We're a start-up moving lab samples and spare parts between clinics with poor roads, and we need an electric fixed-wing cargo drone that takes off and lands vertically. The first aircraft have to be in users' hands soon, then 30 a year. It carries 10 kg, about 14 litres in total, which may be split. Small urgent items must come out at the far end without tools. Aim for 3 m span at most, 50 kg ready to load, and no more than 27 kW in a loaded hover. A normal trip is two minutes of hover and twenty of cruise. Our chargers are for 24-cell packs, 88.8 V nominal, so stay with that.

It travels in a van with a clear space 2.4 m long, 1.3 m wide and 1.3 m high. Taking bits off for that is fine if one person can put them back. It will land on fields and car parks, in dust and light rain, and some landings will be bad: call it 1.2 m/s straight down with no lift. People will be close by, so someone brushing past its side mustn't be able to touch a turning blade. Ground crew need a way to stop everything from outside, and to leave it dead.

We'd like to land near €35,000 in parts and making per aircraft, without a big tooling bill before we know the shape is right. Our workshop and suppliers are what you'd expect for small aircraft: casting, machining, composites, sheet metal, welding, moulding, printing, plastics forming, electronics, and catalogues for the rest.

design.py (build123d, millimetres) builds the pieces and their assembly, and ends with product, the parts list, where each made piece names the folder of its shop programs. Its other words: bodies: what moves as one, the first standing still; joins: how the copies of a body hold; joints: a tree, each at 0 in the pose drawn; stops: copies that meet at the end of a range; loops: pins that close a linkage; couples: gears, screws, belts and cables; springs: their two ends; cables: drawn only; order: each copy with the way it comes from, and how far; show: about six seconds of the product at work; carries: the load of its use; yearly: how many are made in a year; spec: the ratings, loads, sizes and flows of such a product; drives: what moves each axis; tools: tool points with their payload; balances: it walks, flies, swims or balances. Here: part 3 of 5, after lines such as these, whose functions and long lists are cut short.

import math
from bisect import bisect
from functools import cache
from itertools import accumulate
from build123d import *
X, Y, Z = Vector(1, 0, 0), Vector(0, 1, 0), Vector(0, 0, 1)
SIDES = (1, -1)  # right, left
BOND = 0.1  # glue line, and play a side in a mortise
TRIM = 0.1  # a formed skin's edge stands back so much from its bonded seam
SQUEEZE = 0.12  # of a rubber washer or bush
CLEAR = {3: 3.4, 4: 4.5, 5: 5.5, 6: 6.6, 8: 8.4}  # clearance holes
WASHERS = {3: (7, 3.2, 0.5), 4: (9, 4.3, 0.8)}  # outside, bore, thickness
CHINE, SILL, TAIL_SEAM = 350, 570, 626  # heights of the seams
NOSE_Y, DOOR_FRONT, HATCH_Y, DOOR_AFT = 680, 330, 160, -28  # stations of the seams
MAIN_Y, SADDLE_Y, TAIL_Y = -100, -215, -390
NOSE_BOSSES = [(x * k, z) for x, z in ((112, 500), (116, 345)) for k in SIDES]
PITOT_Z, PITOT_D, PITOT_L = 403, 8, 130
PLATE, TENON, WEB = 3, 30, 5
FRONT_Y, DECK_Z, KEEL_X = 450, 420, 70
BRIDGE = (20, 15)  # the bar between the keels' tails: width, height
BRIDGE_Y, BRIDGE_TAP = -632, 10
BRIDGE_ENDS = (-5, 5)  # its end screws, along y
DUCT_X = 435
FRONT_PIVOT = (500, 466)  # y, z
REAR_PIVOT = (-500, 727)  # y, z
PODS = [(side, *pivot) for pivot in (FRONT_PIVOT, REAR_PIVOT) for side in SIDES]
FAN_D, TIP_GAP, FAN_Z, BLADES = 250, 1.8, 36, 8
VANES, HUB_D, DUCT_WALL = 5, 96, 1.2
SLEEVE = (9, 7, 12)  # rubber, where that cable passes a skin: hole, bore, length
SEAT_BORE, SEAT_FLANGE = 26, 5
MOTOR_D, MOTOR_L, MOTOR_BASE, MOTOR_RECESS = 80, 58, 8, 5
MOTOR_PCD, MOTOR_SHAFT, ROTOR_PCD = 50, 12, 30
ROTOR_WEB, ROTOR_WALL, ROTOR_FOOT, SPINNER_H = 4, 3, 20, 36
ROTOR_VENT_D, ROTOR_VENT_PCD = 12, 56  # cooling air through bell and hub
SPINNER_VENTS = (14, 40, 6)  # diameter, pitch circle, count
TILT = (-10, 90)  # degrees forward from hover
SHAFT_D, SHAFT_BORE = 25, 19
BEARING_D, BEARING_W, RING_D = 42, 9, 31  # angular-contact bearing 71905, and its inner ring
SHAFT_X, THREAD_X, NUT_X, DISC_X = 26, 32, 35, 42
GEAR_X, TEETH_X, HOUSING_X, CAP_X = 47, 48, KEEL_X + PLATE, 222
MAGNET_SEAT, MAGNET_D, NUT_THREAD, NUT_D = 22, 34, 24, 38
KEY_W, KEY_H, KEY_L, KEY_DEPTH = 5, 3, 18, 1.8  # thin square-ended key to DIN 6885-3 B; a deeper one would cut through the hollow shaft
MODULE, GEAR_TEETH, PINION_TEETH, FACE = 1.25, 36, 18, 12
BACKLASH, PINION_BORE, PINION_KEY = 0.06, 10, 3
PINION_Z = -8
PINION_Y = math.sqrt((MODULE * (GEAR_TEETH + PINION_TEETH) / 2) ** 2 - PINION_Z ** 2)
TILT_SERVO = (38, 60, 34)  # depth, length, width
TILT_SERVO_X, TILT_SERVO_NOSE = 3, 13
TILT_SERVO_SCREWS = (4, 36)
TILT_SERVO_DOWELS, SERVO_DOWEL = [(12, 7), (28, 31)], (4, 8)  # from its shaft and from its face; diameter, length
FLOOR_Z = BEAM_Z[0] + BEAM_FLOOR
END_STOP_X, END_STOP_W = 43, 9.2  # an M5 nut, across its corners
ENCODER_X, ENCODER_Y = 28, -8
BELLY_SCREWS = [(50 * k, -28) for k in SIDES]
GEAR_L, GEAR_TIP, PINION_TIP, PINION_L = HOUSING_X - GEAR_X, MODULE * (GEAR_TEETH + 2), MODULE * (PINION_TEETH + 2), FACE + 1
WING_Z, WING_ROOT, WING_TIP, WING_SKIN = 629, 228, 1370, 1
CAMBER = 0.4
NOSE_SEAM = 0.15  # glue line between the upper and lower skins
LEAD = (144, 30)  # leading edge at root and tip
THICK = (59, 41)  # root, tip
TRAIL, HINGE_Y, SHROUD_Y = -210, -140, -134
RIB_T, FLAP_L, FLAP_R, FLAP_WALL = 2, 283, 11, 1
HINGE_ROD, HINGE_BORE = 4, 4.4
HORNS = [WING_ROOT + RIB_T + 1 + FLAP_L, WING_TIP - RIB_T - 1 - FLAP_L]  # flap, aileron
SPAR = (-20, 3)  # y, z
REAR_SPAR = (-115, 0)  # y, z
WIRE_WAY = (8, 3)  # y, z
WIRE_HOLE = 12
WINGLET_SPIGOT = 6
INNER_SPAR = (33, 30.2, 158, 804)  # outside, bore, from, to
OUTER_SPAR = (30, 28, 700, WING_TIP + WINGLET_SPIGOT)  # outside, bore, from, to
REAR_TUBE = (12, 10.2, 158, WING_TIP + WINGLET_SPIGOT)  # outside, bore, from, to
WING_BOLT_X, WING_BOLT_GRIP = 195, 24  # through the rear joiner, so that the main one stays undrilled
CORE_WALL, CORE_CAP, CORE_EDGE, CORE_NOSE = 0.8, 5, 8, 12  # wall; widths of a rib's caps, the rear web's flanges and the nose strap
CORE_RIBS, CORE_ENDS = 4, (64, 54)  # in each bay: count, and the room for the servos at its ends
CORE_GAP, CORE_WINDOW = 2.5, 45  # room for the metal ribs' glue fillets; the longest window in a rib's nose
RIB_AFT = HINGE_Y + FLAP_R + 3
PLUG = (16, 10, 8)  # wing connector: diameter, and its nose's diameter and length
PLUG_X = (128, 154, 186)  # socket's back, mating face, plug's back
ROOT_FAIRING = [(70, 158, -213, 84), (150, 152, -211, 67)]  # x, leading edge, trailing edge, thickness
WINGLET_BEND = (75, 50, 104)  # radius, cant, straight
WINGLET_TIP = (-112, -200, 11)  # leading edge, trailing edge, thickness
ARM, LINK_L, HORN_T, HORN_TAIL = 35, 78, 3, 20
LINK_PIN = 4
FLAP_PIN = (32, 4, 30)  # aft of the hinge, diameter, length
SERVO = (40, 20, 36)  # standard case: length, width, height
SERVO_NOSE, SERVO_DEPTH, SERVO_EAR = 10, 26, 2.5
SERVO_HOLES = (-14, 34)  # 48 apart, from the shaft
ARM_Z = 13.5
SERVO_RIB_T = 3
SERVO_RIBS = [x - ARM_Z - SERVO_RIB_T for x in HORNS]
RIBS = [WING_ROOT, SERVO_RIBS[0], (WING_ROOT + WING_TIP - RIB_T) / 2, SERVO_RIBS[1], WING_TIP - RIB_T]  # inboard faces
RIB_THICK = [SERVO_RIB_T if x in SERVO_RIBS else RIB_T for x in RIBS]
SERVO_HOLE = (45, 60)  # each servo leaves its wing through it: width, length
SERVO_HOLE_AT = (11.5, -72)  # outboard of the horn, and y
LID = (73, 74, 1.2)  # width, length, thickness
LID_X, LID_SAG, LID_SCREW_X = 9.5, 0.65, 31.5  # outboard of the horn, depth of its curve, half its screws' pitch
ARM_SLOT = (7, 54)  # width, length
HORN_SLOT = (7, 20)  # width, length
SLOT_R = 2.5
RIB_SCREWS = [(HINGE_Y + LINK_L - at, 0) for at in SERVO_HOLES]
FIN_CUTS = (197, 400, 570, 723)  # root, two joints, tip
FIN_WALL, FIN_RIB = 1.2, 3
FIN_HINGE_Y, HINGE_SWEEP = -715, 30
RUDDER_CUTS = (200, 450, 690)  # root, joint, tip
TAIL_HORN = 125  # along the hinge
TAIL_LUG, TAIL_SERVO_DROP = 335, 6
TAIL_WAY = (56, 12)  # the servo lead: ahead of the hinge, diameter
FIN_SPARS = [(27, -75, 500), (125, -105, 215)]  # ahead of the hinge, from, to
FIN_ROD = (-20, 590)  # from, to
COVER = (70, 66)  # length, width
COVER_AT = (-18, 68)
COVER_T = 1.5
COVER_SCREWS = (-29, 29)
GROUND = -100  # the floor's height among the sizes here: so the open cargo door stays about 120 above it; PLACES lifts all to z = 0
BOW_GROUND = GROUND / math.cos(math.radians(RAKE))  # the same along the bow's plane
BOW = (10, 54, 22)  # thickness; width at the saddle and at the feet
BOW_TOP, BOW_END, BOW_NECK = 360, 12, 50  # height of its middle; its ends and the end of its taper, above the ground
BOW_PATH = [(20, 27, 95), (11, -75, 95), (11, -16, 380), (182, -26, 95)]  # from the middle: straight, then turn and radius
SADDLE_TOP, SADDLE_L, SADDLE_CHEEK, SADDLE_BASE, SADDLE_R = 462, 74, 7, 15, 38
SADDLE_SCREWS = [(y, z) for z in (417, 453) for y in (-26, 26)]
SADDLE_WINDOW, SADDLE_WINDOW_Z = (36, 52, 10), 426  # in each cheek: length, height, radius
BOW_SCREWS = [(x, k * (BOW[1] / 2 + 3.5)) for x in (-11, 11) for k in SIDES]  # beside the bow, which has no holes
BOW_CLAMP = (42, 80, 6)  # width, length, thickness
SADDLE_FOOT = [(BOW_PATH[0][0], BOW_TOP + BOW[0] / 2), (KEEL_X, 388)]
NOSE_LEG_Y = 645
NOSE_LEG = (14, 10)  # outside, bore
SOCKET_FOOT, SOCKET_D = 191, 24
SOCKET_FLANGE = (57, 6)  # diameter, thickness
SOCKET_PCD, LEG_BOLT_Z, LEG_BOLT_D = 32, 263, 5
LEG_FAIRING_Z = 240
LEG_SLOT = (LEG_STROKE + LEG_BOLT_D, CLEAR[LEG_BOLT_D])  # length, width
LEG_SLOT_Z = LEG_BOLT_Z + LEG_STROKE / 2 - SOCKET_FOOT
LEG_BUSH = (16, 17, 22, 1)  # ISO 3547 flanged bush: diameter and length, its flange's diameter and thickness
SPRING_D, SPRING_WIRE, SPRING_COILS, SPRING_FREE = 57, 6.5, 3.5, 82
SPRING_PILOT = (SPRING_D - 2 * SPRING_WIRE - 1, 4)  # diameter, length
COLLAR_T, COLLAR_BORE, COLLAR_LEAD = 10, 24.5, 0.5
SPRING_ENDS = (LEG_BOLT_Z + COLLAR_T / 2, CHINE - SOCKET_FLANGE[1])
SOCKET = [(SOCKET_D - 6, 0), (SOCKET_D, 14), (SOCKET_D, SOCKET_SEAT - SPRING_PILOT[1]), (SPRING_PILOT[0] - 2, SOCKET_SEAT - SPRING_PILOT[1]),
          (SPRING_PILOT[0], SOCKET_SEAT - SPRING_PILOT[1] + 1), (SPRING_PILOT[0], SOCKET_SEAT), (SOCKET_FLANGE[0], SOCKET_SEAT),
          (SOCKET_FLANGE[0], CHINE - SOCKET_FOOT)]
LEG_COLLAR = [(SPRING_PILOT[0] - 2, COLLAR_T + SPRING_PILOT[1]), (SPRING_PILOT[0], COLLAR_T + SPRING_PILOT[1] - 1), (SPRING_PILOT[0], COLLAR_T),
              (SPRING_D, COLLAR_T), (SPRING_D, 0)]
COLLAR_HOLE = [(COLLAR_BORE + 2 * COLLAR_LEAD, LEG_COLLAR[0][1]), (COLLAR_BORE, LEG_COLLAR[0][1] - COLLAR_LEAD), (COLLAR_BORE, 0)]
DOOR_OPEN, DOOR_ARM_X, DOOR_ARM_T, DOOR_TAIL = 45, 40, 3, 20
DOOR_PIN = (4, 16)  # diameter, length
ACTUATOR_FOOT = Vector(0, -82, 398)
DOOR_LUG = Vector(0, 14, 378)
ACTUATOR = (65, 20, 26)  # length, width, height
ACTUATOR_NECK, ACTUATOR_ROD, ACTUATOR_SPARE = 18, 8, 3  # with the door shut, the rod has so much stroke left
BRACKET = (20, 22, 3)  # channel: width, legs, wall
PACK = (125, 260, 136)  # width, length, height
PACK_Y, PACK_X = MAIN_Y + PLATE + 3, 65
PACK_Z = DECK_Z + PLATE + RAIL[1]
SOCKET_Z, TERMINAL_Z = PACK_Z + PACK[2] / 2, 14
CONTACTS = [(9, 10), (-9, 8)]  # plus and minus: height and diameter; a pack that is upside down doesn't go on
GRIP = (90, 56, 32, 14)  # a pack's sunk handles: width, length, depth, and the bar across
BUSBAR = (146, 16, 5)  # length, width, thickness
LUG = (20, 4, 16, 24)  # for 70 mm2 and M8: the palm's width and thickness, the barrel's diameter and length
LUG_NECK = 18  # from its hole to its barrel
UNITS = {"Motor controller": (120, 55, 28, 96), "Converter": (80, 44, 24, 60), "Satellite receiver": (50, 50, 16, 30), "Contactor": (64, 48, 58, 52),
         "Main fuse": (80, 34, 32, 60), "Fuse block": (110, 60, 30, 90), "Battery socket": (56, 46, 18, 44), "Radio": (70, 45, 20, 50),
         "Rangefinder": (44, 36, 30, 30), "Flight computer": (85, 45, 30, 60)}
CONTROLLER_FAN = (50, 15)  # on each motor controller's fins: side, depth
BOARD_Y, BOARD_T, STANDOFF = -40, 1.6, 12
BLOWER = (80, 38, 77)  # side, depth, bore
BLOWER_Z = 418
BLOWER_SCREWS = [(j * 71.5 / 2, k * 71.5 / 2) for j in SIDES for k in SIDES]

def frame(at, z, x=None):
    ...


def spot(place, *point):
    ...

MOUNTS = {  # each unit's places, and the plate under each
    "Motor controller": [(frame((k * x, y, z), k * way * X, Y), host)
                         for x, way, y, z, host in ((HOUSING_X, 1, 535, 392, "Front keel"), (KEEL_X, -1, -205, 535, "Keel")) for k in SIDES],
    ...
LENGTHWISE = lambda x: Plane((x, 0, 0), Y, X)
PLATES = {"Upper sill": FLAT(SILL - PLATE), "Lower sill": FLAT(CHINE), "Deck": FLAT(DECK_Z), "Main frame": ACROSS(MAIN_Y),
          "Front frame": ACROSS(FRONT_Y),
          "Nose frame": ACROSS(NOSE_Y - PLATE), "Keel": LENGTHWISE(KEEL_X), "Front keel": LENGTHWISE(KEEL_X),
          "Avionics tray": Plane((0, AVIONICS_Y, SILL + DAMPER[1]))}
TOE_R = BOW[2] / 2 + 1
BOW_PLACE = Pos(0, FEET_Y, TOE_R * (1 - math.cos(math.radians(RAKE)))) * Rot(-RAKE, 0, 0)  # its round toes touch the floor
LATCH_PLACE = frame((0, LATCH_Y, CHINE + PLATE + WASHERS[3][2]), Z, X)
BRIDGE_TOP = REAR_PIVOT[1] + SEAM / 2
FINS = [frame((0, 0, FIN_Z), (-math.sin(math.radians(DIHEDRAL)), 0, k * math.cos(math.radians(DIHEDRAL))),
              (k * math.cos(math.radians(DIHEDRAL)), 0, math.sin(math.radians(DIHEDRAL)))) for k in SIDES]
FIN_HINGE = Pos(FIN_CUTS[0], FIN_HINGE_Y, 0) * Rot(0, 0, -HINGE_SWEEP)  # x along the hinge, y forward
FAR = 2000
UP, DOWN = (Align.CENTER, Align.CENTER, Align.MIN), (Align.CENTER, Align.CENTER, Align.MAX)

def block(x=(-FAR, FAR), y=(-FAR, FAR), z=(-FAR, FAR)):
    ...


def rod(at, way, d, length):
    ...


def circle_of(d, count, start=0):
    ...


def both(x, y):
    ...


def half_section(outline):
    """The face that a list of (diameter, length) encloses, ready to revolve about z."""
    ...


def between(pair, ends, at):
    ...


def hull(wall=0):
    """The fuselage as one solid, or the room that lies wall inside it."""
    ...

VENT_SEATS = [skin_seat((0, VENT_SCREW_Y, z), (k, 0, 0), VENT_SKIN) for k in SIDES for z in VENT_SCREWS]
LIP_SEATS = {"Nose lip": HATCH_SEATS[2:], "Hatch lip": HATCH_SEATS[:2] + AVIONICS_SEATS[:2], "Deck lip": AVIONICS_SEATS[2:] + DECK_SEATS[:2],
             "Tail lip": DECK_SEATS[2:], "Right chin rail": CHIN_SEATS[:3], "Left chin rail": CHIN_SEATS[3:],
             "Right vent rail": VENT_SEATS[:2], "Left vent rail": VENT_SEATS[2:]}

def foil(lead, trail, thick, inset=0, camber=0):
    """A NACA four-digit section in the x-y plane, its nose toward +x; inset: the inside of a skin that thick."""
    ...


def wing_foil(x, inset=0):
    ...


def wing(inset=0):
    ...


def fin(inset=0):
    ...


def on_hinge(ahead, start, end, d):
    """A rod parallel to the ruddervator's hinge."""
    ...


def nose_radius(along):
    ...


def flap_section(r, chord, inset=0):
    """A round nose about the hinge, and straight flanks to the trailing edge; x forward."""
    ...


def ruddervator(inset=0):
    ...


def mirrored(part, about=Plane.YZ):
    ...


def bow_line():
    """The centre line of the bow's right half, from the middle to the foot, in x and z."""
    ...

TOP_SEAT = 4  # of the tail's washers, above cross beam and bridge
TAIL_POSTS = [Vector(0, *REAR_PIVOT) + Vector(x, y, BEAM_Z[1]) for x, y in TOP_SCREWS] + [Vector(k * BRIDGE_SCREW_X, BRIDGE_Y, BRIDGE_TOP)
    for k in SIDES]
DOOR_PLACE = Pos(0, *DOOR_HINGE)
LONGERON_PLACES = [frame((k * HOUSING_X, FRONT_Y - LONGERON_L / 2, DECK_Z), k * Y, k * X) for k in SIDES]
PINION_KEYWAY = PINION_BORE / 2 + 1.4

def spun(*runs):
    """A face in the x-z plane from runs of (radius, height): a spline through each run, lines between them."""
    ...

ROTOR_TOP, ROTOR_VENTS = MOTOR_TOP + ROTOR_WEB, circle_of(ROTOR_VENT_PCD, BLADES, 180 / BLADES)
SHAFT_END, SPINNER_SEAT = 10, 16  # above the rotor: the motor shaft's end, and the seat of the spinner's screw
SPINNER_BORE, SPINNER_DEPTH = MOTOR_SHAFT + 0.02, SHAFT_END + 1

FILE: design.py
def make_spinner():
    """A reamed sleeve centres it on the motor's shaft. Two pegs in the rotor's vents drive it, so its screw takes no torque."""
    dome = lambda wall: [((HUB_D / 2 - wall) * math.cos(a), (SPINNER_H - wall) * math.sin(a))
                         for a in (math.radians(t) for t in (0, 20, 40, 60, 82.5))]
    bore, shank, (vent, pitch, count) = SPINNER_BORE / 2, CLEAR[4] / 2, SPINNER_VENTS
    point = (bore - shank) / math.tan(math.radians(59))
    with BuildPart() as spinner:
        revolve(spun(dome(0), *([p] for p in ((4, dome(0)[-1][1]), (4, SPINNER_SEAT), (shank, SPINNER_SEAT), (shank, SPINNER_DEPTH + point),
                                              (bore, SPINNER_DEPTH), (bore, 0), (bore + 3, 0), (bore + 3, SPINNER_SEAT))), dome(1.5)[::-1]), Axis.Z)
        crown = Solid.revolve(spun(dome(0.7), [(0, SPINNER_H - 1), (0, 1 - ROTOR_WEB)], [(HUB_D / 2 - 0.7, 1 - ROTOR_WEB)]), 360, Axis.Z)
        add([crown & rod((x, y, -ROTOR_WEB), Z, ROTOR_VENT_D - 0.5, FAR) for x, y in ROTOR_VENTS[::BLADES // 2]])
        with Locations(circle_of(pitch, count, 180 / BLADES + 180 / count)):  # air from the motor
            Cylinder(vent / 2, SPINNER_H, align=UP, mode=Mode.SUBTRACT)
    return spinner.part



WING_PANEL = dict(x=(WING_ROOT + TRIM, WING_TIP - TRIM), y=(SHROUD_Y, FAR))
SERVO_OPENINGS, HORN_NOTCHES = [(x + SERVO_HOLE_AT[0], SERVO_HOLE_AT[1]) for x in HORNS], [(x, SHROUD_Y) for x in HORNS]


def under_wing(x, side=1):
    """A place on a wing's underside in line with the servo lids: z outward, x outboard."""
    point, normal = min(wing().find_intersection_points(Axis((x, SERVO_HOLE_AT[1], 0), Z)), key=lambda hit: hit[0].Z)
    point, normal = (Vector(side * v.X, v.Y, v.Z) for v in (point, normal))
    return frame(point, normal, normal.cross(Y) * side)


LIDS = [under_wing(x + LID_X, side) for x in HORNS for side in SIDES]


@cache
def wing_skin(way):
    with BuildPart() as shell:
        add(wing() & block(**WING_PANEL, z=(way * NOSE_SEAM / 2, way * FAR)))
        add(wing(WING_SKIN), mode=Mode.SUBTRACT)
        if way < 0:
            with BuildSketch():
                with Locations(SERVO_OPENINGS):
                    RectangleRounded(*SERVO_HOLE, 2 * SLOT_R)
                with Locations(HORN_NOTCHES):
                    RectangleRounded(*HORN_SLOT, SLOT_R)
            extrude(amount=-THICK[0], mode=Mode.SUBTRACT)
            add([lid * rod((k * LID_SCREW_X, 0, -3), Z, CLEAR[3], 5) for lid in LIDS[::2] for k in SIDES], mode=Mode.SUBTRACT)
    return shell.part


def make_right_upper_wing_skin():
    return wing_skin(1)


def make_right_lower_wing_skin():
    return wing_skin(-1)


def make_left_upper_wing_skin():
    return mirrored(wing_skin(1))


def make_left_lower_wing_skin():
    return mirrored(wing_skin(-1))


def make_servo_lid():
    """Curved to the wing's underside; x outboard."""
    width, length, thick = LID
    with BuildPart() as lid:
        with BuildSketch(Plane.YZ):
            with BuildLine():
                inner, outer = (ThreePointArc((-length / 2, z - LID_SAG), (0, z), (length / 2, z - LID_SAG)) for z in (0, thick))
                for end in (0, 1):
                    Line(inner @ end, outer @ end)
            make_face()
        extrude(amount=width / 2, both=True)
        with BuildSketch():
            RectangleRounded(width, length, 8)
            with Locations((-LID_X, 0)):
                RectangleRounded(*ARM_SLOT, SLOT_R, mode=Mode.SUBTRACT)
            with Locations(both(LID_SCREW_X, 0)):
                Circle(CLEAR[3] / 2, mode=Mode.SUBTRACT)
        extrude(amount=2 * thick, both=True, mode=Mode.INTERSECT)
    return lid.part

def rib(k):
    x, thick, servo = RIBS[k], RIB_THICK[k], RIBS[k] in SERVO_RIBS
    shaft, lead = HINGE_Y + LINK_L, between(LEAD, (WING_ROOT, WING_TIP), RIBS[k])
    with BuildPart() as plate:
        with BuildSketch():
            add(Face(wing_foil(x + thick, WING_SKIN + BOND)))
            with Locations((RIB_AFT, 0)):
                Rectangle(FAR, FAR, align=(Align.MIN, Align.CENTER), mode=Mode.INTERSECT)
            with Locations((HINGE_Y + 8, 0)):
                SlotCenterToCenter(16, 9)
            for centre, d in ((SPAR, (INNER_SPAR if x < INNER_SPAR[3] else OUTER_SPAR)[0] + 2 * BOND), (REAR_SPAR, REAR_TUBE[0] + 2 * BOND),
                              ((HINGE_Y, 0), HINGE_ROD + 2 * BOND), (WIRE_WAY, WIRE_HOLE)):
                with Locations(centre):
                    Circle(d / 2, mode=Mode.SUBTRACT)
            if lead > 80:
                with Locations(((22 + lead - 24) / 2, 3)):
                    SlotOverall(lead - 24 - 22, 24, mode=Mode.SUBTRACT)
            with Locations((shaft + SERVO_NOSE - SERVO[0] / 2, 0)):
                RectangleRounded(SERVO[0] + 0.6, SERVO[1] + 0.6, 0.5 if servo else 8, mode=Mode.SUBTRACT)
            if servo:
                with Locations(RIB_SCREWS):
                    Circle(1.5, mode=Mode.SUBTRACT)
        extrude(amount=thick)
    return plate.part


def make_root_rib():
    return rib(0)


def make_flap_rib():
    return rib(1)


def make_middle_rib():
    return rib(2)


def make_aileron_rib():
    return rib(3)


def make_tip_rib():
    return rib(4)


def core_ribs(k):
    """Where the light ribs of that bay stand."""
    ends = (RIBS[k] + RIB_THICK[k] + CORE_ENDS[0], RIBS[k + 1] - CORE_ENDS[1])
    return [between(ends, (0, CORE_RIBS - 1), j) for j in range(CORE_RIBS)]


@cache
def wing_core(k):
    """The lattice in one bay: four capped ribs pass the skins' lift to both spars, a rear web closes the section, a strap backs the nose seam."""
    start, end, inset = RIBS[k] + RIB_THICK[k] + CORE_GAP, RIBS[k + 1] - CORE_GAP, WING_SKIN + BOND
    stations, lead = core_ribs(k), lambda x: between(LEAD, (WING_ROOT, WING_TIP), x)
    cells = list(zip([start - CORE_CAP] + stations, stations + [end + CORE_CAP]))
    with BuildPart() as core:
        add(wing(inset) & block((start, end), (RIB_AFT, FAR)))
        add([wing(inset + CORE_WALL) & block((a + CORE_WALL / 2, b - CORE_WALL / 2), (RIB_AFT + CORE_WALL, FAR)) for a, b in cells],
            mode=Mode.SUBTRACT)
        with BuildSketch():
            for a, b in ((a + CORE_CAP / 2, b - CORE_CAP / 2) for a, b in cells):
                Polygon((a, RIB_AFT + CORE_EDGE), (b, RIB_AFT + CORE_EDGE), (b, lead(b) - CORE_NOSE), (a, lead(a) - CORE_NOSE), align=None)
        extrude(amount=THICK[0], both=True, mode=Mode.SUBTRACT)
        for x in stations:
            deep, long = between(THICK, (WING_ROOT, WING_TIP), x) / 2, lead(x) - 2 - 0.12 * (lead(x) - TRAIL)
            with BuildSketch(LENGTHWISE(x)):
                for centre, d in ((SPAR, (INNER_SPAR if x < INNER_SPAR[3] else OUTER_SPAR)[0]), (REAR_SPAR, REAR_TUBE[0])):
                    with Locations(centre):
                        Circle(d / 2 + BOND)
                with Locations((-73, 1)):
                    RectangleRounded(60, 0.85 * deep, 8)
                count = math.ceil(long / CORE_WINDOW)
                each = (long + CORE_CAP) / count - CORE_CAP
                with Locations((2 + long / 2, SPAR[1])), GridLocations(each + CORE_CAP, 0, count, 1):
                    RectangleRounded(each, min(deep, 0.7 * each), min(deep, each) / 4)
            extrude(amount=CORE_CAP, both=True, mode=Mode.SUBTRACT)
    return core.part


def make_right_root_core():
    return wing_core(0)


def make_right_flap_core():
    return wing_core(1)


def make_right_aileron_core():
    return wing_core(2)


def make_right_tip_core():
    return wing_core(3)


def make_left_root_core():
    return mirrored(wing_core(0))


def make_left_flap_core():
    return mirrored(wing_core(1))


def make_left_aileron_core():
    return mirrored(wing_core(2))


def make_left_tip_core():
    return mirrored(wing_core(3))


@cache
def make_right_root_fairing():
    def flare(inset):
        return Solid.make_loft([LENGTHWISE(x) * foil(*sizes, inset, CAMBER) for x, *sizes in ROOT_FAIRING]
                               + [LENGTHWISE(WING_ROOT) * wing_foil(WING_ROOT, inset)])
    bolt = Vector(WING_BOLT_X, *REAR_SPAR)
    with BuildPart() as fairing:
        add(flare(0))
        add((flare(1.3) & block(x=(0, WING_ROOT - 2), y=(TRAIL + 36, FAR))) - block((WING_BOLT_X - 8, FAR), (REAR_SPAR[0] - 9, REAR_SPAR[0] + 9)),
            mode=Mode.SUBTRACT)
        add(Pos(0, 0, -WING_Z) * hull(-0.3), mode=Mode.SUBTRACT)
        add(rod((PLUG_X[1] + 2, *WIRE_WAY), X, PLUG[0] + 3, WING_ROOT - PLUG_X[1] - 3))  # sleeve for the wing's plug
        add([rod((0, *centre), X, d + 0.3, WING_ROOT) for centre, d in ((SPAR, INNER_SPAR[0]), (REAR_SPAR, REAR_TUBE[0]), (WIRE_WAY, WIRE_HOLE))],
            mode=Mode.SUBTRACT)
        add(rod((0, *WIRE_WAY), X, PLUG[0] + 2 * BOND, PLUG_X[2]), mode=Mode.SUBTRACT)
        add([rod(bolt - Z * 50, Z, CLEAR[3], 100), *(rod(bolt + Z * k * WING_BOLT_GRIP / 2, Z * k, 9.5, 30) for k in SIDES)], mode=Mode.SUBTRACT)
    return fairing.part


def make_left_root_fairing():
    return mirrored(make_right_root_fairing())


@cache
def make_right_winglet():
    radius, cant, straight = WINGLET_BEND
    def section(f, inset):
        run = f * (radius * math.radians(cant) + straight)
        turn = min(run / radius, math.radians(cant))
        place = Pos(WING_TIP + radius * math.sin(turn), 0, radius * (1 - math.cos(turn))) * Rot(0, -math.degrees(turn), 0)
        lead, trail, thick = (root + (tip - root) * f ** power for root, tip, power in zip((LEAD[1], TRAIL, THICK[1]), WINGLET_TIP, (1.7, 2, 1)))
        return place * (LENGTHWISE(run - radius * turn) * foil(lead, trail, thick, inset, CAMBER))
    with BuildPart() as winglet:
        add(Solid.make_loft([section(k / 8, 0) for k in range(9)]))
        add(Solid.make_loft([section(k / 8, 1.5 - k / 10) for k in range(9)]) & block(x=(WING_TIP + 3, WING_TIP + 90), y=(TRAIL + 40, FAR)),
            mode=Mode.SUBTRACT)
        add([rod((WING_TIP, *centre), X, d + 0.3, WINGLET_SPIGOT + 0.5) for centre, d in ((SPAR, OUTER_SPAR[0]), (REAR_SPAR, REAR_TUBE[0]))],
            mode=Mode.SUBTRACT)
    return winglet.part


def make_left_winglet():
    return mirrored(make_right_winglet())


def make_flap_half():
    """Half of a flap or aileron, x from the horn; two are pinned together back to back."""
    chord, (pin_y, pin_d, pin_l) = HINGE_Y - TRAIL, FLAP_PIN
    with BuildPart() as flap:
        extrude(LENGTHWISE(0) * Face(flap_section(FLAP_R, chord)), FLAP_L, dir=X)
        extrude(LENGTHWISE(20) * Face(flap_section(FLAP_R, chord, FLAP_WALL)), FLAP_L - 24, dir=X, mode=Mode.SUBTRACT)
        add([rod((0, 0, 0), X, HINGE_BORE, FLAP_L), rod((0, -pin_y, 0), X, pin_d + 0.2, pin_l / 2), rod((FLAP_L - 5, -16, 0), X, 9, 5)],
            mode=Mode.SUBTRACT)
        add(block((0, HORN_T / 2 + 0.05), (-HORN_TAIL - 4, FAR)), mode=Mode.SUBTRACT)
        add(block((ARM_Z - 0.5, ARM_Z + SERVO_RIB_T + 0.5), (-7, FAR)), mode=Mode.SUBTRACT)  # the middle hinge lug
    return flap.part


def make_control_horn():
    """x aft from the hinge, y down."""
    with BuildPart() as horn:
        with BuildSketch():
            Polygon((-5, -5), (HORN_TAIL + 3, -3), (HORN_TAIL + 3, 6), (5, ARM + 5), (-5, ARM + 5), align=None)
            fillet(vertices(), 3)
            Circle(HINGE_BORE / 2, mode=Mode.SUBTRACT)
            with Locations((0, ARM)):
                Circle(1.5, mode=Mode.SUBTRACT)
        extrude(amount=HORN_T)
    return horn.part


def make_control_link():
    with BuildPart() as link:
        with BuildSketch():
            with Locations((LINK_L / 2, 0)):
                SlotCenterToCenter(LINK_L, 9)
            with Locations((0, 0), (LINK_L, 0)):
                Circle(LINK_PIN / 2, mode=Mode.SUBTRACT)
        extrude(amount=HORN_T)
    return link.part


# ======== V-tail; the right fin, x along it and z its upper, inner face

SERVO_Y = math.sqrt(LINK_L ** 2 - TAIL_SERVO_DROP ** 2)
COVER_Z = -TAIL_SERVO_DROP - SERVO[1] / 2 - BOND
COVER_PLACE = FIN_HINGE * Pos(TAIL_HORN + COVER_AT[0], COVER_AT[1], COVER_Z)


def fin_section(k):
    """A hollow length of the fixed fin between two end ribs, with the cove for the ruddervator."""
    start, end = FIN_CUTS[k:k + 2]
    cove = [FIN_HINGE * block(y=(-FAR, 3)),
            FIN_HINGE * Solid.make_cone(nose_radius(-20) + 1.2, nose_radius(FIN_ROD[1] + 30) + 1.2, FIN_ROD[1] + 50, Plane((-20, 0, 0), z_dir=X))]
    with BuildPart() as part:
        add(fin() & block(x=(start, end)))
        add([c & block(x=(0, RUDDER_CUTS[-1] + 1.5)) for c in cove], mode=Mode.SUBTRACT)
        add(fin(FIN_WALL) & block(x=(start + FIN_RIB, min(end - FIN_RIB, RUDDER_CUTS[-1]))) & FIN_HINGE * block(y=(15, FAR)), mode=Mode.SUBTRACT)
        add([on_hinge(ahead, a, b + 1, REAR_TUBE[0] + 0.3) for ahead, a, b in FIN_SPARS], mode=Mode.SUBTRACT)
        add(on_hinge(TAIL_WAY[0], -FAR / 10, 400, TAIL_WAY[1]), mode=Mode.SUBTRACT)
    return part.part


@cache
def make_right_fin_root():
    servo = FIN_HINGE * Pos(TAIL_HORN - ARM_Z, SERVO_Y, -TAIL_SERVO_DROP)
    case, play = (SERVO_NOSE - SERVO[0] - 0.2, SERVO_NOSE + 0.2), 0.2
    with BuildPart() as root:
        add(fin_section(0))
        with BuildSketch(Plane(COVER_PLACE)):  # the servo's seat
            RectangleRounded(*COVER, 14)
        extrude(amount=SERVO[1] + 2.5)
        top = SERVO[1] / 2 + play
        add([servo * block((-SERVO_DEPTH - play, SERVO[2] - SERVO_DEPTH + play), case, (-30, top)),
             servo * block((-play, SERVO_EAR + play), (-SERVO_HOLES[1] - 4.4, -SERVO_HOLES[0] + 4.4), (-30, top)),
             servo * block((0, ARM_Z + 3.5), (-13, 13), (-30, 7))], mode=Mode.SUBTRACT)
        add(on_hinge(TAIL_WAY[0], 0, TAIL_HORN - ARM_Z, TAIL_WAY[1] / 2), mode=Mode.SUBTRACT)
        add([COVER_PLACE * rod((x, 0, 0), Z, 2.3, 10) for x in COVER_SCREWS], mode=Mode.SUBTRACT)
        add(FIN_HINGE * block((TAIL_HORN - 3, TAIL_HORN + 3), (0, 15), (-30, 0)), mode=Mode.SUBTRACT)  # the horn swings in here
    return root.part


def make_left_fin_root():
    return mirrored(make_right_fin_root(), Plane.XY)


def make_fin_middle():
    with BuildPart() as middle:
        add(fin_section(1))
        with BuildSketch(Plane(FIN_HINGE * LENGTHWISE(TAIL_LUG).location)):  # hinge lug
            with Locations((5, 0)):
                SlotCenterToCenter(10, 8.6)
            Circle(HINGE_ROD / 2 + BOND, mode=Mode.SUBTRACT)
        extrude(amount=3, both=True)
    return middle.part


def make_fin_tip():
    with BuildPart() as tip:
        add(fin_section(2))
        add(on_hinge(0, 500, FIN_ROD[1] + 0.5, HINGE_ROD + 0.2), mode=Mode.SUBTRACT)
    return tip.part


RUDDER_PIN = (RUDDER_CUTS[1], FIN_HINGE_Y - (RUDDER_CUTS[1] - FIN_CUTS[0]) * math.tan(math.radians(HINGE_SWEEP)) - 36, 0)


def rudder_half(k, solid_at):
    start, end = RUDDER_CUTS[k:k + 2]
    ends = (start + FIN_RIB, end - 22) if k == 0 else (start + 22, end - FIN_RIB)
    with BuildPart() as half:
        add(ruddervator() & block(x=(start, end)))
        add((ruddervator(FLAP_WALL) & block(x=ends)) - FIN_HINGE * block(x=(solid_at - 15, solid_at + 7)), mode=Mode.SUBTRACT)
        add([on_hinge(0, -30, FIN_ROD[1], HINGE_BORE), on_hinge(-18, -30, FIN_ROD[1], 4.5)], mode=Mode.SUBTRACT)
        add(FIN_HINGE * rod(spot(FIN_HINGE.inverse(), *RUDDER_PIN) - X * FLAP_PIN[2] / 2, X, FLAP_PIN[1] + 0.2, FLAP_PIN[2]), mode=Mode.SUBTRACT)
    return half.part


def make_inner_ruddervator():
    with BuildPart() as inner:
        add(rudder_half(0, TAIL_HORN))
        add(FIN_HINGE * block((TAIL_HORN - HORN_T / 2 - 0.05, TAIL_HORN + HORN_T / 2 + 0.05), (-HORN_TAIL - 4, FAR)), mode=Mode.SUBTRACT)
    return inner.part


def make_outer_ruddervator():
    with BuildPart() as outer:
        add(rudder_half(1, TAIL_LUG))
        add(FIN_HINGE * block((TAIL_LUG - 12, TAIL_LUG + 3.5), (-6.5, FAR)), mode=Mode.SUBTRACT)
    return outer.part


def make_servo_cover():
    with BuildPart() as cover:
        with BuildSketch():
            RectangleRounded(*COVER, 14)
            with Locations((-COVER_AT[0], SERVO_Y - COVER_AT[1])):
                RectangleRounded(6, 26, 2, mode=Mode.SUBTRACT)
            with Locations([(x, 0) for x in COVER_SCREWS]):
                Circle(1.65, mode=Mode.SUBTRACT)
        extrude(amount=COVER_T)
    return cover.part


# ======== Legs; the bow's pieces lie in its raked plane

TAPER_WAY = (X - Z).normalized()  # the bow's right half narrows evenly along it
TAPER = [Vector(x, 0, z).dot(TAPER_WAY) for x, z in ((BOW_PATH[0][0], BOW_TOP), ((bow_line()[-1] @ 1).X, BOW_GROUND + BOW_NECK))]


def make_leg_bow():
    """One tapered spring for both main legs."""
    thick, wide, narrow = BOW
    edge = [(TAPER[0] - 100, wide / 2), (TAPER[0], wide / 2), (TAPER[1], narrow / 2), (TAPER[1] + 100, narrow / 2)]
    with BuildPart() as bow:
        with BuildSketch(Plane.YZ.shift_origin((0, 0, BOW_TOP))):
            Rectangle(wide + 2, thick)
        sweep(path=Wire(bow_line()))
        with BuildSketch(Plane((0, 0, 0), TAPER_WAY, TAPER_WAY.cross(Y))):
            Polygon(*[(u, -y) for u, y in edge], *edge[::-1], align=None)
        extrude(amount=FAR, both=True, mode=Mode.INTERSECT)
        mirror(about=Plane.YZ)
    return bow.part


SADDLE_OUTLINE = [*SADDLE_FOOT, (KEEL_X, SADDLE_TOP), (-KEEL_X, SADDLE_TOP), *[(-x, z) for x, z in SADDLE_FOOT[::-1]]]
SADDLE_HOLLOW = (2 * (KEEL_X - SADDLE_CHEEK), 130)  # width, height; it runs out at the top
SADDLE_HOLLOW_Z = SADDLE_FOOT[0][1] + SADDLE_BASE + SADDLE_HOLLOW[1] / 2


def make_bow_saddle():
    """A U whose cheeks are bonded and screwed to the keels."""
    with BuildPart() as saddle:
        with BuildSketch(Plane.XZ):
            Polygon(*SADDLE_OUTLINE, align=None)
            with Locations((0, SADDLE_HOLLOW_Z)):
                RectangleRounded(*SADDLE_HOLLOW, SADDLE_R, mode=Mode.SUBTRACT)
        extrude(amount=SADDLE_L / 2, both=True)
        with BuildSketch(Plane.YZ):
            with Locations((0, SADDLE_WINDOW_Z)):
                RectangleRounded(*SADDLE_WINDOW)
        extrude(amount=KEEL_X, both=True, mode=Mode.SUBTRACT)
        add([rod((-KEEL_X, y, z), X, 6, 2 * KEEL_X) for y, z in SADDLE_SCREWS], mode=Mode.SUBTRACT)
        add([rod((x, y, SADDLE_FOOT[0][1]), Z, 6, SADDLE_BASE + 1) for x, y in BOW_SCREWS], mode=Mode.SUBTRACT)
    return saddle.part


def make_bow_clamp():
    with BuildPart() as clamp:
        with BuildSketch():
            RectangleRounded(*BOW_CLAMP[:2], 5)
            with Locations(BOW_SCREWS):
                Circle(CLEAR[6] / 2, mode=Mode.SUBTRACT)
        extrude(amount=BOW_CLAMP[2])
    return clamp.part


def make_nose_socket():
    """The leg slides in its greased bore against a spring under the flange; the slot's ends stop the leg's bolt both ways."""
    length = SOCKET[-1][1]
    with BuildPart() as socket:
        revolve(half_section([*SOCKET, (NOSE_LEG[0] + BOND, length), (NOSE_LEG[0] + BOND, 0)]), Axis.Z)
        with Locations([(x, y, length) for x, y in circle_of(SOCKET_PCD, 4, 45)]):
            Cylinder(2.5, SOCKET_FLANGE[1] + SPRING_PILOT[1], align=DOWN, mode=Mode.SUBTRACT)
        with BuildSketch(Plane.YZ):
            with Locations((0, LEG_SLOT_Z)):
                SlotOverall(*LEG_SLOT, rotation=90)
        extrude(amount=SOCKET_D, both=True, mode=Mode.SUBTRACT)
    return socket.part


def make_leg_collar():
    """The spring's lower seat: it rides round the socket, bolted to the leg through the slot."""
    with BuildPart() as collar:
        revolve(half_section([*LEG_COLLAR, *COLLAR_HOLE[::-1]]), Axis.Z)
        add(rod((-SPRING_D, 0, COLLAR_T / 2), X, CLEAR[LEG_BOLT_D], 2 * SPRING_D), mode=Mode.SUBTRACT)
    return collar.part


def make_leg_spring():
    return ring(SPRING_D, SPRING_D - 2 * SPRING_WIRE, SPRING_ENDS[1] - SPRING_ENDS[0])


def make_nose_leg_fairing():
    with BuildPart() as fairing:
        for z, across, along in ((LEG_FAIRING_Z, 17, 22), (LEG_FAIRING_Z + 6, 36, 31), (LEG_FAIRING_Z + 28, 44, 33)):
            with BuildSketch(Plane((0, NOSE_LEG_Y, z))):
                Ellipse(across, along)
        loft(ruled=True)
        add([hull(-BOND), rod((0, NOSE_LEG_Y, 0), Z, SOCKET_D + 0.4, CHINE)], mode=Mode.SUBTRACT)
    return fairing.part


# ======== Bought parts, to their outside sizes

def ring(outer, inner, length, z=0):
    with BuildPart() as part:
        with BuildSketch(Plane.XY.offset(z)):
            Circle(outer / 2)
            if inner:
                Circle(inner / 2, mode=Mode.SUBTRACT)
        extrude(amount=length)
    return part.part


def screw(d, length, head, socket):
    """head: its outline as (diameter, height); the shank points to -z."""
    with BuildPart() as part:
        revolve(half_section([(0, -length), (d * 0.76, -length), (d, -length + d * 0.12), (d, 0), *head, (0, head[-1][1])]), Axis.Z)
        with BuildSketch(Plane.XY.offset(head[-1][1])):
            RegularPolygon(socket / 2, 6, major_radius=False)
        extrude(amount=-head[-1][1] * 0.55, mode=Mode.SUBTRACT)
    return part.part


@cache
def cap_screw(d, length):
    across = {3: 5.5, 4: 7, 5: 8.5, 6: 10, 8: 13}[d]
    return screw(d, length, [(across, 0), (across, 0.9 * d), (across - 0.16 * d, d)], {3: 2.5, 4: 3, 5: 4, 6: 5, 8: 6}[d])


@cache
def button_screw(d, length):
    across = {3: 5.7, 4: 7.6, 5: 9.5, 6: 10.5}[d]
    return screw(d, length, [(across, 0), (across, 0.08 * d), (0.9 * across, 0.22 * d), (0.8 * d, 0.55 * d)], {3: 2, 4: 2.5, 5: 3, 6: 4}[d])


@cache
def tapping_screw(d, length):
    with BuildPart() as part:
        revolve(half_section([(0, -length), (0.2 * d, -length), (d, -length + 0.8 * d), (d, 0), (1.89 * d, 0), (1.89 * d, 0.48 * d),
                              (1.25 * d, 0.83 * d), (0, 0.83 * d)]), Axis.Z)
        with Locations((0, 0, 0.83 * d)):
            for turn in (0, 90):
                Box(d, 0.2 * d, d, rotation=(0, 0, turn), mode=Mode.SUBTRACT)
    return part.part


def nut(d, flats, high, collar=0):
    with BuildPart() as part:
        with BuildSketch():
            RegularPolygon(flats / 2, 6, major_radius=False)
        extrude(amount=high)
        if collar:
            Cylinder(flats * 0.46, high + collar, align=UP)
        Cylinder(d / 2, high + collar, align=UP, mode=Mode.SUBTRACT)
    return part.part


def dowel(d, length):
    with BuildPart() as pin:
        Cylinder(d / 2, length, align=UP)
        chamfer(pin.edges().filter_by(GeomType.CIRCLE), d / 10)
    return pin.part


def make_wing_socket():
    """z outboard from its back."""
    d, nose, depth = PLUG
    with BuildPart() as socket:
        Cylinder(d / 2, PLUG_X[1] - PLUG_X[0], align=UP)
        add(rod((0, 0, PLUG_X[1] - PLUG_X[0]), -Z, nose + 0.1, depth + 0.5), mode=Mode.SUBTRACT)
    return socket.part


def make_wing_plug():
    """z outboard from its mating face."""
    d, nose, depth = PLUG
    with BuildPart() as plug:
        revolve(half_section([(0, -depth), (nose - 2, -depth), (nose, 1.5 - depth), (nose, 0), (d, 0), (d, PLUG_X[2] - PLUG_X[1]),
                              (0, PLUG_X[2] - PLUG_X[1])]), Axis.Z)
    return plug.part


def anchor_nut(d, length, width, base, high):
    with BuildPart() as part:
        with BuildSketch():
            SlotOverall(length, width)
        extrude(amount=base)
        Cylinder(0.9 * d, high, align=UP)
        Cylinder(d / 2, high, align=UP, mode=Mode.SUBTRACT)
    return part.part


def make_cable_lug(square=False):
    """Its palm lies on z = 0; the barrel runs along +y, or stands square to the palm."""
    width, thick, d, length = LUG
    barrel = frame((0, LUG_NECK + 1, thick), Z) if square else frame((0, LUG_NECK, d / 2), Y)
    with BuildPart() as lug:
        with BuildSketch():
            with Locations((0, LUG_NECK / 2)):
                SlotCenterToCenter(LUG_NECK, width, rotation=90)
            Circle(CLEAR[8] / 2, mode=Mode.SUBTRACT)
        extrude(amount=thick)
        add(barrel * rod((0, 0, 0), Z, d, length))
    return lug.part


def make_blower():
    side, depth, bore = BLOWER
    with BuildPart() as blower:
        with BuildSketch():
            RectangleRounded(side, side, 4)
            Circle(bore / 2, mode=Mode.SUBTRACT)
            with Locations(BLOWER_SCREWS):
                Circle(CLEAR[4] / 2, mode=Mode.SUBTRACT)
        extrude(amount=depth)
        Cylinder(17, depth - 2, align=UP)
        for turn in (45, 135):
            Box(bore + 2, 4, 3, rotation=(0, 0, turn), align=UP)
        add([Rot(0, 0, 360 * k / 7) * Pos(0, 0, depth / 2 + 1) * Rot(45, 0, 0) * block((14, bore / 2 - 2.5), (-10, 10), (-0.6, 0.6))
             for k in range(7)])
    return blower.part


def make_battery_pad():
    """Drawn squeezed from 8 to its fitted height."""
    with BuildPart() as pad:
        Box(12, PACK[1] - 20, SILL - PLATE - PACK_Z - PACK[2], align=UP)
    return pad.part


SHOULDER = HORN_T + 0.3


def make_link_screw():
    with BuildPart() as part:
        add(Pos(0, 0, SHOULDER) * screw(3, SHOULDER + HORN_T + 0.5, [(7, 0), (7, 2.5), (6.4, 2.8)], 2.5))
        Cylinder(LINK_PIN / 2 - 0.025, SHOULDER, align=UP)
    return part.part


def make_outer_ring():
    with BuildPart() as outer:
        add(ring(BEARING_D, RING_D + 6, BEARING_W))
        add(ring(RING_D + 7, RING_D + 0.1, BEARING_W - 1, 0.5))  # balls and cage
    return outer.part


def make_lock_nut():
    with BuildPart() as part:
        add(ring(NUT_D, NUT_THREAD, DISC_X - NUT_X))
        with PolarLocations(NUT_D / 2, 4):
            Box(4.6, 5.5, 3 * (DISC_X - NUT_X), mode=Mode.SUBTRACT)
    return part.part


def make_key():
    with BuildPart() as key:
        with BuildSketch(Plane.YZ.offset(SHAFT_D / 2 - KEY_DEPTH)):
            with Locations((0, KEY_L / 2)):
                Rectangle(KEY_W, KEY_L)
        extrude(amount=KEY_H)
    return key.part


def cable_bush(hole):
    """Its flange stands on z = 0."""
    outer, inner = hole + 2 * SQUEEZE, hole - 3
    with BuildPart() as bush:
        revolve(half_section([(inner, -PLATE), (outer, -PLATE), (outer, 0), (hole + 3, 0), (hole + 3, 1), (inner, 1)]), Axis.Z)
    return bush.part


def make_battery_bumper():
    with BuildPart() as bumper:
        Cone(4.2, 5, 3, align=DOWN)
    return bumper.part


def make_cable_sleeve():
    hole, bore, length = SLEEVE
    return ring(hole + 2 * SQUEEZE, bore, length, -length / 2)


def make_grommet():
    with BuildPart() as grommet:
        revolve(half_section([(SHAFT_BORE - 3, -1.5), (MAGNET_SEAT - 1, -1.5), (MAGNET_SEAT - 1, 0), (SHAFT_BORE + 2 * SQUEEZE, 0),
                              (SHAFT_BORE + 2 * SQUEEZE, 6), (SHAFT_BORE - 3, 6)]), Axis.Z)
    return grommet.part


TILT_SERVO_FACE = TILT_SERVO_X + TILT_SERVO[0]
PINION_X = TEETH_X - 0.5


def make_tilt_servo():
    """z along its shaft from the front face, x toward its far end."""
    depth, length, width = TILT_SERVO
    with BuildPart() as case:
        with BuildSketch():
            with Locations((length / 2 - TILT_SERVO_NOSE, 0)):
                RectangleRounded(length, width, 3)
        extrude(amount=-depth)
        Cylinder(PINION_BORE / 2 + 2.03, 14, align=DOWN, mode=Mode.SUBTRACT)
        add([rod((x, k * width / 2, -depth / 2), -k * Y, 4, 9) for x in TILT_SERVO_SCREWS for k in SIDES], mode=Mode.SUBTRACT)
        add([rod((x, k * width / 2, -back), -k * Y, SERVO_DOWEL[0] + 0.02, 6) for x, back in TILT_SERVO_DOWELS for k in SIDES], mode=Mode.SUBTRACT)
    return case.part


def make_tilt_servo_shaft():
    shoulder = PINION_X - TILT_SERVO_FACE
    with BuildPart() as shaft:
        revolve(half_section([(0, -13.9), (PINION_BORE + 4, -13.9), (PINION_BORE + 4, shoulder), (PINION_BORE - 0.03, shoulder),
            (PINION_BORE - 0.03, shoulder + PINION_L - 0.5), (PINION_BORE - 1, shoulder + PINION_L), (0, shoulder + PINION_L)]), Axis.Z)
        add(block((0, PINION_KEYWAY - 0.2), (-PINION_KEY / 2, PINION_KEY / 2), (shoulder, shoulder + PINION_L - 2)))
    return shaft.part


def make_servo():
    """z along its shaft from the underside of its ears, x toward its far end."""
    length, width, high = SERVO
    with BuildPart() as case:
        with Locations((length / 2 - SERVO_NOSE, 0, -SERVO_DEPTH)):
            Box(length, width, high, align=UP)
        fillet(case.edges().filter_by(Axis.Z), 1.5)
        with BuildSketch():
            with Locations((sum(SERVO_HOLES) / 2, 0)):
                RectangleRounded(SERVO_HOLES[1] - SERVO_HOLES[0] + 8, width - 2, 2)
            with Locations([(x, 0) for x in SERVO_HOLES]):
                Circle(CLEAR[3] / 2, mode=Mode.SUBTRACT)
        extrude(amount=SERVO_EAR)
        Cylinder(3.03, high, align=UP, mode=Mode.SUBTRACT)
    return case.part


def make_servo_arm():
    with BuildPart() as arm:
        with BuildSketch(Plane.XY.offset(ARM_Z - HORN_T / 2)):
            Circle(6)
            with Locations((ARM / 2, 0)):
                SlotCenterToCenter(ARM, 8)
            with Locations((ARM, 0)):
                Circle(1.5, mode=Mode.SUBTRACT)
        extrude(amount=HORN_T)
        add(rod((0, 0, 0.1), Z, 6, ARM_Z))
    return arm.part


ACTUATOR_L = (DOOR_LUG - ACTUATOR_FOOT).length
ACTUATOR_STROKE = (spot(DOOR_PLACE * Rot(-DOOR_OPEN, 0, 0) * DOOR_PLACE.inverse(), *DOOR_LUG) - ACTUATOR_FOOT).length - ACTUATOR_L


def make_door_actuator():
    """z from its foot's pin toward the door."""
    length, width, high = ACTUATOR
    with BuildPart() as case:
        with BuildSketch(Plane.XY.offset(ACTUATOR_NECK)):
            RectangleRounded(width, high, 5)
        extrude(amount=length)
        with BuildSketch(Plane.YZ):
            SlotCenterPoint((0, ACTUATOR_NECK / 2 + 1), (0, 0), 11)
            Circle(2.05, mode=Mode.SUBTRACT)
        extrude(amount=BRACKET[0] / 2 - BRACKET[2] - 0.2, both=True)
        add(rod((0, 0, ACTUATOR_NECK + 2), Z, ACTUATOR_ROD + 0.06, length), mode=Mode.SUBTRACT)
    return case.part


def make_door_actuator_rod():
    with BuildPart() as ram:
        add(rod((0, 0, ACTUATOR_L + 5), -Z, ACTUATOR_ROD, ACTUATOR_L + 3 - ACTUATOR_NECK - ACTUATOR_SPARE))
        add(rod((-ACTUATOR_ROD, 0, ACTUATOR_L), X, 4.1, 2 * ACTUATOR_ROD), mode=Mode.SUBTRACT)
    return ram.part


def make_fan_motor():
    """Base and wound stator; z from the mounting face."""
    with BuildPart() as stator:
        revolve(half_section([(SEAT_BORE, 0), (MOTOR_D - 2, 0), (MOTOR_D - 2, MOTOR_BASE), (MOTOR_D - 13, MOTOR_BASE), (MOTOR_D - 13, MOTOR_L - 10),
                              (MOTOR_SHAFT + 0.06, MOTOR_L - 10), (MOTOR_SHAFT + 0.06, MOTOR_BASE), (0, MOTOR_BASE), (0, MOTOR_RECESS),
                              (SEAT_BORE, MOTOR_RECESS)]), Axis.Z)
        with Locations(circle_of(MOTOR_PCD, 4, 45)):
            Cylinder(2.5, MOTOR_BASE + 1, align=UP, mode=Mode.SUBTRACT)
    return stator.part


MOTOR_NOSE = MOTOR_L + ROTOR_WEB + SHAFT_END


def make_fan_motor_bell():
    with BuildPart() as bell:
        revolve(half_section([(0, MOTOR_BASE + 1), (MOTOR_SHAFT, MOTOR_BASE + 1), (MOTOR_SHAFT, MOTOR_L - 9.9), (18, MOTOR_L - 9.9),
                              (18, MOTOR_L - 7), (MOTOR_D - 12, MOTOR_L - 7), (MOTOR_D - 12, MOTOR_BASE + 1), (MOTOR_D, MOTOR_BASE + 1),
                              (MOTOR_D, MOTOR_L), (MOTOR_SHAFT, MOTOR_L), (MOTOR_SHAFT, MOTOR_NOSE), (4, MOTOR_NOSE), (4, MOTOR_NOSE - 11),
                              (0, MOTOR_NOSE - 11)]), Axis.Z)
        with Locations([(x, y, MOTOR_L) for x, y in circle_of(ROTOR_PCD, 4)]):
            Cylinder(2.5, 7, align=DOWN, mode=Mode.SUBTRACT)
        with Locations([(x, y, MOTOR_L) for x, y in ROTOR_VENTS]):
            Cylinder(ROTOR_VENT_D / 2 - 0.2, 7, align=DOWN, mode=Mode.SUBTRACT)
    return bell.part


UNIT_TAP = 9

def unit(name):
    length, width, high, pitch = UNITS[name]
    with BuildPart() as case:
        with BuildSketch():
            RectangleRounded(length, width, width / 2 - 0.5 if name == "Satellite receiver" else 4)
        extrude(amount=12 if name == "Contactor" else high)
        if name == "Contactor":
            Cylinder(width / 2 - 1, high, align=UP)
        if name in ("Motor controller", "Converter"):  # cooling fins
            with Locations((0, 0, high)), GridLocations(0, 7, 1, width // 7 - 1):
                Box(length - 30, 4, 8, align=DOWN, mode=Mode.SUBTRACT)
        if name == "Motor controller":  # its own fan blows into the fins
            with BuildSketch(Plane.XY.offset(high)):
                RectangleRounded(CONTROLLER_FAN[0], CONTROLLER_FAN[0], 4)
                Circle(CONTROLLER_FAN[0] / 2 - 1.5, mode=Mode.SUBTRACT)
                Circle(CONTROLLER_FAN[0] / 4)
            extrude(amount=CONTROLLER_FAN[1])
        if name == "Battery socket":  # contact pins, and two M6 terminals
            add([rod((0, y, 0), -Z, d, PACK_Y - MAIN_Y + 12) for y, d in CONTACTS])
            with Locations([(0, k * TERMINAL_Z, high) for k in SIDES]):
                Cylinder(3, UNIT_TAP, align=DOWN, mode=Mode.SUBTRACT)
        if name == "Rangefinder":
            add(rod((0, width / 2 - 1, high / 2 + 2), Y, 20, 3))
        with Locations(both(pitch / 2, 0)):
            Cylinder(2, UNIT_TAP, align=UP, mode=Mode.SUBTRACT)
    return case.part


def make_battery_pack():
    """y from its aft face. The contacts lie on its centre line, so either pack goes upright into either bay.
    It is pulled by the handle in its front face and lifted by the one over its middle."""
    width, length, depth, bar = GRIP
    with BuildPart() as pack:
        Box(*PACK, align=(Align.CENTER, Align.MIN, Align.CENTER))
        fillet(pack.edges().filter_by(Axis.Y), 4)
        add([rod((0, 0, z), Y, d, 14) for z, d in CONTACTS], mode=Mode.SUBTRACT)
        for face in (frame((0, PACK[1], 20), Y, X), frame((0, PACK[1] / 2, PACK[2] / 2), Z, X)):
            add(face * block((-width / 2, width / 2), (-length / 2, length / 2), (-depth, 0)), mode=Mode.SUBTRACT)
            add(face * rod((-width / 2, length / 2 - bar - 6, -bar / 2 - 0.5), X, bar, width))
    return pack.part


def tapped_post(d, thread, length, depth):
    with BuildPart() as post:
        Cylinder(d / 2, length, align=UP)
        add([rod((0, 0, 0), Z, thread, depth), rod((0, 0, length), -Z, thread, depth)], mode=Mode.SUBTRACT)
    return post.part


def drilled_tube(outer, inner, length, holes, d):
    """A carbon tube along z, with cross holes along x."""
    with BuildPart() as tube:
        add(ring(outer, inner, length))
        add([rod((-outer, 0, z), X, d, 2 * outer) for z in holes], mode=Mode.SUBTRACT)
    return tube.part


def make_main_foot():
    """Drawn with its round toe pressed flat on the floor."""
    r = TOE_R + 1
    with BuildPart() as foot:
        with BuildSketch(Plane.YZ):
            with Locations((0, TOE_R)):
                Circle(r)
                Rectangle(2 * r, 26, align=(Align.CENTER, Align.MIN))
        extrude(amount=BOW[0] / 2 + 1.5, both=True)
        fillet([edge for face in foot.faces().filter_by(Axis.X) for edge in face.edges().sort_by(Axis.Z)[:-1]], 3)
        add(BOW_PLACE.inverse() * block(z=(-FAR, 0)), mode=Mode.SUBTRACT)
        with Locations((0, 0, BOW_END)):
            Box(BOW[0] - 0.4, BOW[2] - 0.8, 40, align=UP, mode=Mode.SUBTRACT)
    return foot.part


NOSE_LEG_FOOT = 8
NOSE_LEG_END = GROUND + NOSE_LEG_FOOT


def make_leg_bush():
    """z from under its flange."""
    d, length, flange, thick = LEG_BUSH
    bore, foot = NOSE_LEG[0] + BOND, thick - length
    with BuildPart() as bush:
        revolve(half_section([(bore + 1, foot), (d, foot), (d, 0), (flange, 0), (flange, thick), (bore, thick), (bore, foot + 0.5)]), Axis.Z)
    return bush.part


def make_nose_foot():
    with BuildPart() as foot:
        revolve(half_section([(0, 0), (12, 0), (17, 3), (17, 46), (NOSE_LEG[0] - 0.5, 46), (NOSE_LEG[0] - 0.5, NOSE_LEG_FOOT), (0, NOSE_LEG_FOOT)]),
                Axis.Z)
    return foot.part


def make_stop_button():
    with BuildPart() as button:
        revolve(half_section([(0, -26), (16, -26), (16, 0), (21, 0), (21, 3), (12, 3), (12, 6), (25, 6), (25, 10), (18, 13), (0, 14)]), Axis.Z)
    return button.part


def make_master_switch():
    with BuildPart() as switch:
        revolve(half_section([(0, -26), (16, -26), (16, 0), (21, 0), (21, 2), (18, 4), (0, 4)]), Axis.Z)
        with Locations((0, 0, 4)):  # keyhole
            Box(2, 8, 10, align=DOWN, mode=Mode.SUBTRACT)
    return switch.part


def make_pitot_probe():
    with BuildPart() as probe:
        revolve(half_section([(0, 0), (PITOT_D, 0), (PITOT_D, PITOT_L - 10), (3, PITOT_L), (1.5, PITOT_L), (1.5, PITOT_L - 20), (0, PITOT_L - 20)]),
                Axis.Z)
    return probe.part


# ======== Where every copy stands

def way_of(place, *way):
    return spot(place, *way) - place.position


def under(place, x, y, depth):
    """A screw that comes up through a plate of that depth into the thing at place."""
    return place * Pos(x, y, -depth) * Rot(180, 0, 0)


KEY_WAY = Z.rotate(Axis.X, sum(TILT) / 2)  # the keys stand upright at the middle of the travel
PINION_WAY = Vector(0, PINION_Y, PINION_Z)
DUCTS = [Pos(side * DUCT_X, y, z) * Rot(0, 0, 90 - side * 90) for side, y, z in PODS]
BEAMS = [Pos(0, *pivot) for pivot in (FRONT_PIVOT, REAR_PIVOT)]
WINGS = Pos(0, 0, WING_Z)


def on_pivots(*stations, key=KEY_WAY):
    return [frame((side * x, y, z), side * X, key) for side, y, z in PODS for x in stations]


def pinion_places(x):
    """Turned so that a gap meets the gear's nearest tooth."""
    places = []
    for side, y, z in PODS:
        angle = math.degrees(math.atan2(KEY_WAY.cross(PINION_WAY).X * side, KEY_WAY.dot(PINION_WAY)))
        turn = angle * (1 + GEAR_TEETH / PINION_TEETH) + 180 + 180 / PINION_TEETH
        places.append(frame(Vector(side * x, y, z) + PINION_WAY, side * X, KEY_WAY.rotate(Axis.X, side * turn)))
    return places


def on_ducts(*places):
    return [duct * place for duct in DUCTS for place in places]


def in_wings(x, centre):
    return [frame((side * x, centre[0], WING_Z + centre[1]), side * X, Z) for side in SIDES]


def in_fins(ahead, start):
    return [place * FIN_HINGE * frame((start, ahead, 0), X) for place in FINS]


def paired(thick, x):
    """A flat piece at x on the right, and opposite on the left."""
    return [LENGTHWISE(x).location, LENGTHWISE(-x - thick).location]


class Linkage:
    """A control surface's parallelogram: out along the hinge, ahead to the servo, down to the link."""
    def __init__(self, name, hinge, out, ahead, down, drop, travel):
        self.name, self.hinge, self.out, self.ahead, self.down, self.travel = name, hinge, out, ahead, down, travel
        self.shaft = hinge + ahead * math.sqrt(LINK_L ** 2 - drop ** 2) + down * drop
        self.pins = [hinge + down * ARM, self.shaft + down * ARM]
        self.axis = down.cross(ahead)  # a positive turn lowers the trailing edge


NAMES = {1: "right", -1: "left"}
SURFACES = [Linkage(f"{NAMES[side]} {name}", Vector(side * x, HINGE_Y, WING_Z), side * X, Y, -Z, 0, travel)
            for name, x, travel in (("flap", HORNS[0], [-10, 25]), ("aileron", HORNS[1], [-20, 20])) for side in SIDES]
SURFACES += [Linkage(f"{NAMES[side]} ruddervator", spot(place * FIN_HINGE, TAIL_HORN, 0, 0),
                     *(way_of(place * FIN_HINGE, *way) for way in (X, Y, -side * Z)), TAIL_SERVO_DROP, [-25, 25])
             for side, place in zip(SIDES, FINS)]
SERVOS = [frame(s.shaft - s.out * ARM_Z, s.out, -s.ahead) for s in SURFACES] + [LATCH_PLACE]
COVERS = [FINS[0] * COVER_PLACE * Pos(0, 0, -COVER_T), FINS[1] * COVER_PLACE * Pos(0, 0, -2 * COVER_Z)]
SEATS = [seat for seats in LIP_SEATS.values() for seat in seats]  # the vent fairing's are the last
CORES = ("root core", "flap core", "aileron core", "tip core")
LID_SEATS = [WINGS * lid * Pos(k * LID_SCREW_X, 0, 0) for lid in LIDS for k in SIDES]
BOARD_PLACE = Pos(0, BOARD_Y, SILL)
ENCODERS = [Pos(side * ENCODER_X, y + ENCODER_Y, z + FLOOR_Z) for side, y, z in PODS]
END_STOPS = [frame((side * END_STOP_X, y, z + FLOOR_Z), Z, Y) for side, y, z in PODS]
BUSBARS = [frame((0, MAIN_Y - UNITS["Battery socket"][2], SOCKET_Z + k * TERMINAL_Z), -Y, X) for k in SIDES]  # plus, minus
LUGS = [BUSBARS[0] * Pos(0, 0, BUSBAR[2]), BUSBARS[1] * Pos(0, 0, BUSBAR[2]) * Rot(0, 0, 90)]  # plus up, minus aft
BLOWER_PLACE = frame((0, NOSE_Y, BLOWER_Z), Y, X)
BRIDGE_PLACE = Pos(0, BRIDGE_Y, BRIDGE_TOP - BRIDGE[1] / 2)
FOOT_X = (bow_line()[-1] @ 1).X
LEG_BOLT = frame((SPRING_D / 2, NOSE_LEG_Y, LEG_BOLT_Z), X)
ACTUATOR_PLACE, CLEVISES = frame(ACTUATOR_FOOT, DOOR_LUG - ACTUATOR_FOOT, X), [frame(at + X * BRACKET[0] / 2, X) for at in (ACTUATOR_FOOT, DOOR_LUG)]
HERE = [Location()]

PLACES = {
    **{name: HERE
       for name in ("Right side skin", "Left side skin", "Battery hatch", "Chin panel", "Cargo door", "Nose cone", "Avionics hatch", "Vent fairing",
                    "Right shoulder panel", "Left shoulder panel", "Vent grille", "Tail deck", "Tail belly", "Tail top", "Hinge fairing",
                    "Door yoke", "Door catch", "Cargo tray", "Cargo box", "Nose leg fairing", *LIP_SEATS)},
    **{name: [plane.location] for name, plane in PLATES.items()},
    **{name: [place for place, host in places] for name, places in MOUNTS.items()},
    **{f"{side} {name}": [WINGS] for side in ("Right", "Left") for name in ("upper wing skin", "lower wing skin", "root fairing", "winglet", *CORES)},
    **{name: [WINGS * place for place in paired(thick, x)]
       for name, x, thick in zip(("Root rib", "Flap rib", "Middle rib", "Aileron rib", "Tip rib"), RIBS, RIB_THICK)},
    **{name: FINS for name in ("Fin middle", "Fin tip", "Inner ruddervator", "Outer ruddervator")},
    "Keel": paired(PLATE, KEEL_X),
    "Front keel": paired(PLATE, KEEL_X),
    "Right longeron": LONGERON_PLACES[:1],
    "Left longeron": LONGERON_PLACES[1:],
    "Tail bridge": [BRIDGE_PLACE],
    "Bridge screw": [BRIDGE_PLACE * frame((k * HOUSING_X, y, 0), k * X) for k in SIDES for y in BRIDGE_ENDS],
    "Right fin root": FINS[:1],
    "Left fin root": FINS[1:],
    "Cover insert": [place * Pos(0, 0, -depth - BOND) for place, depth in SEATS],
    "Cover screw": [place for place, depth in SEATS[:-len(VENT_SEATS)]],
    "Nose screw": [frame((x, NOSE_Y - PLATE, z), -Y) for x, z in NOSE_BOSSES],
    "Vent screw": [place for place, depth in VENT_SEATS],
    "Belly screw": [BEAMS[1] * Pos(x, y, FLOOR_Z) for x, y in BELLY_SCREWS],
    "Tail washer": [Pos(p + Z * TOP_SEAT) for p in TAIL_POSTS],
    "Tail screw": [Pos(p + Z * (TOP_SEAT + WASHERS[4][2])) for p in TAIL_POSTS],
    "Door beam": paired(DOOR_ARM_T, DOOR_ARM_X - DOOR_ARM_T / 2),
    "Door pin": [DOOR_PLACE * frame((k * (DOOR_ARM_X - DOOR_PIN[1] / 2), 0, 0), k * X) for k in SIDES],
    "Door actuator": [ACTUATOR_PLACE],
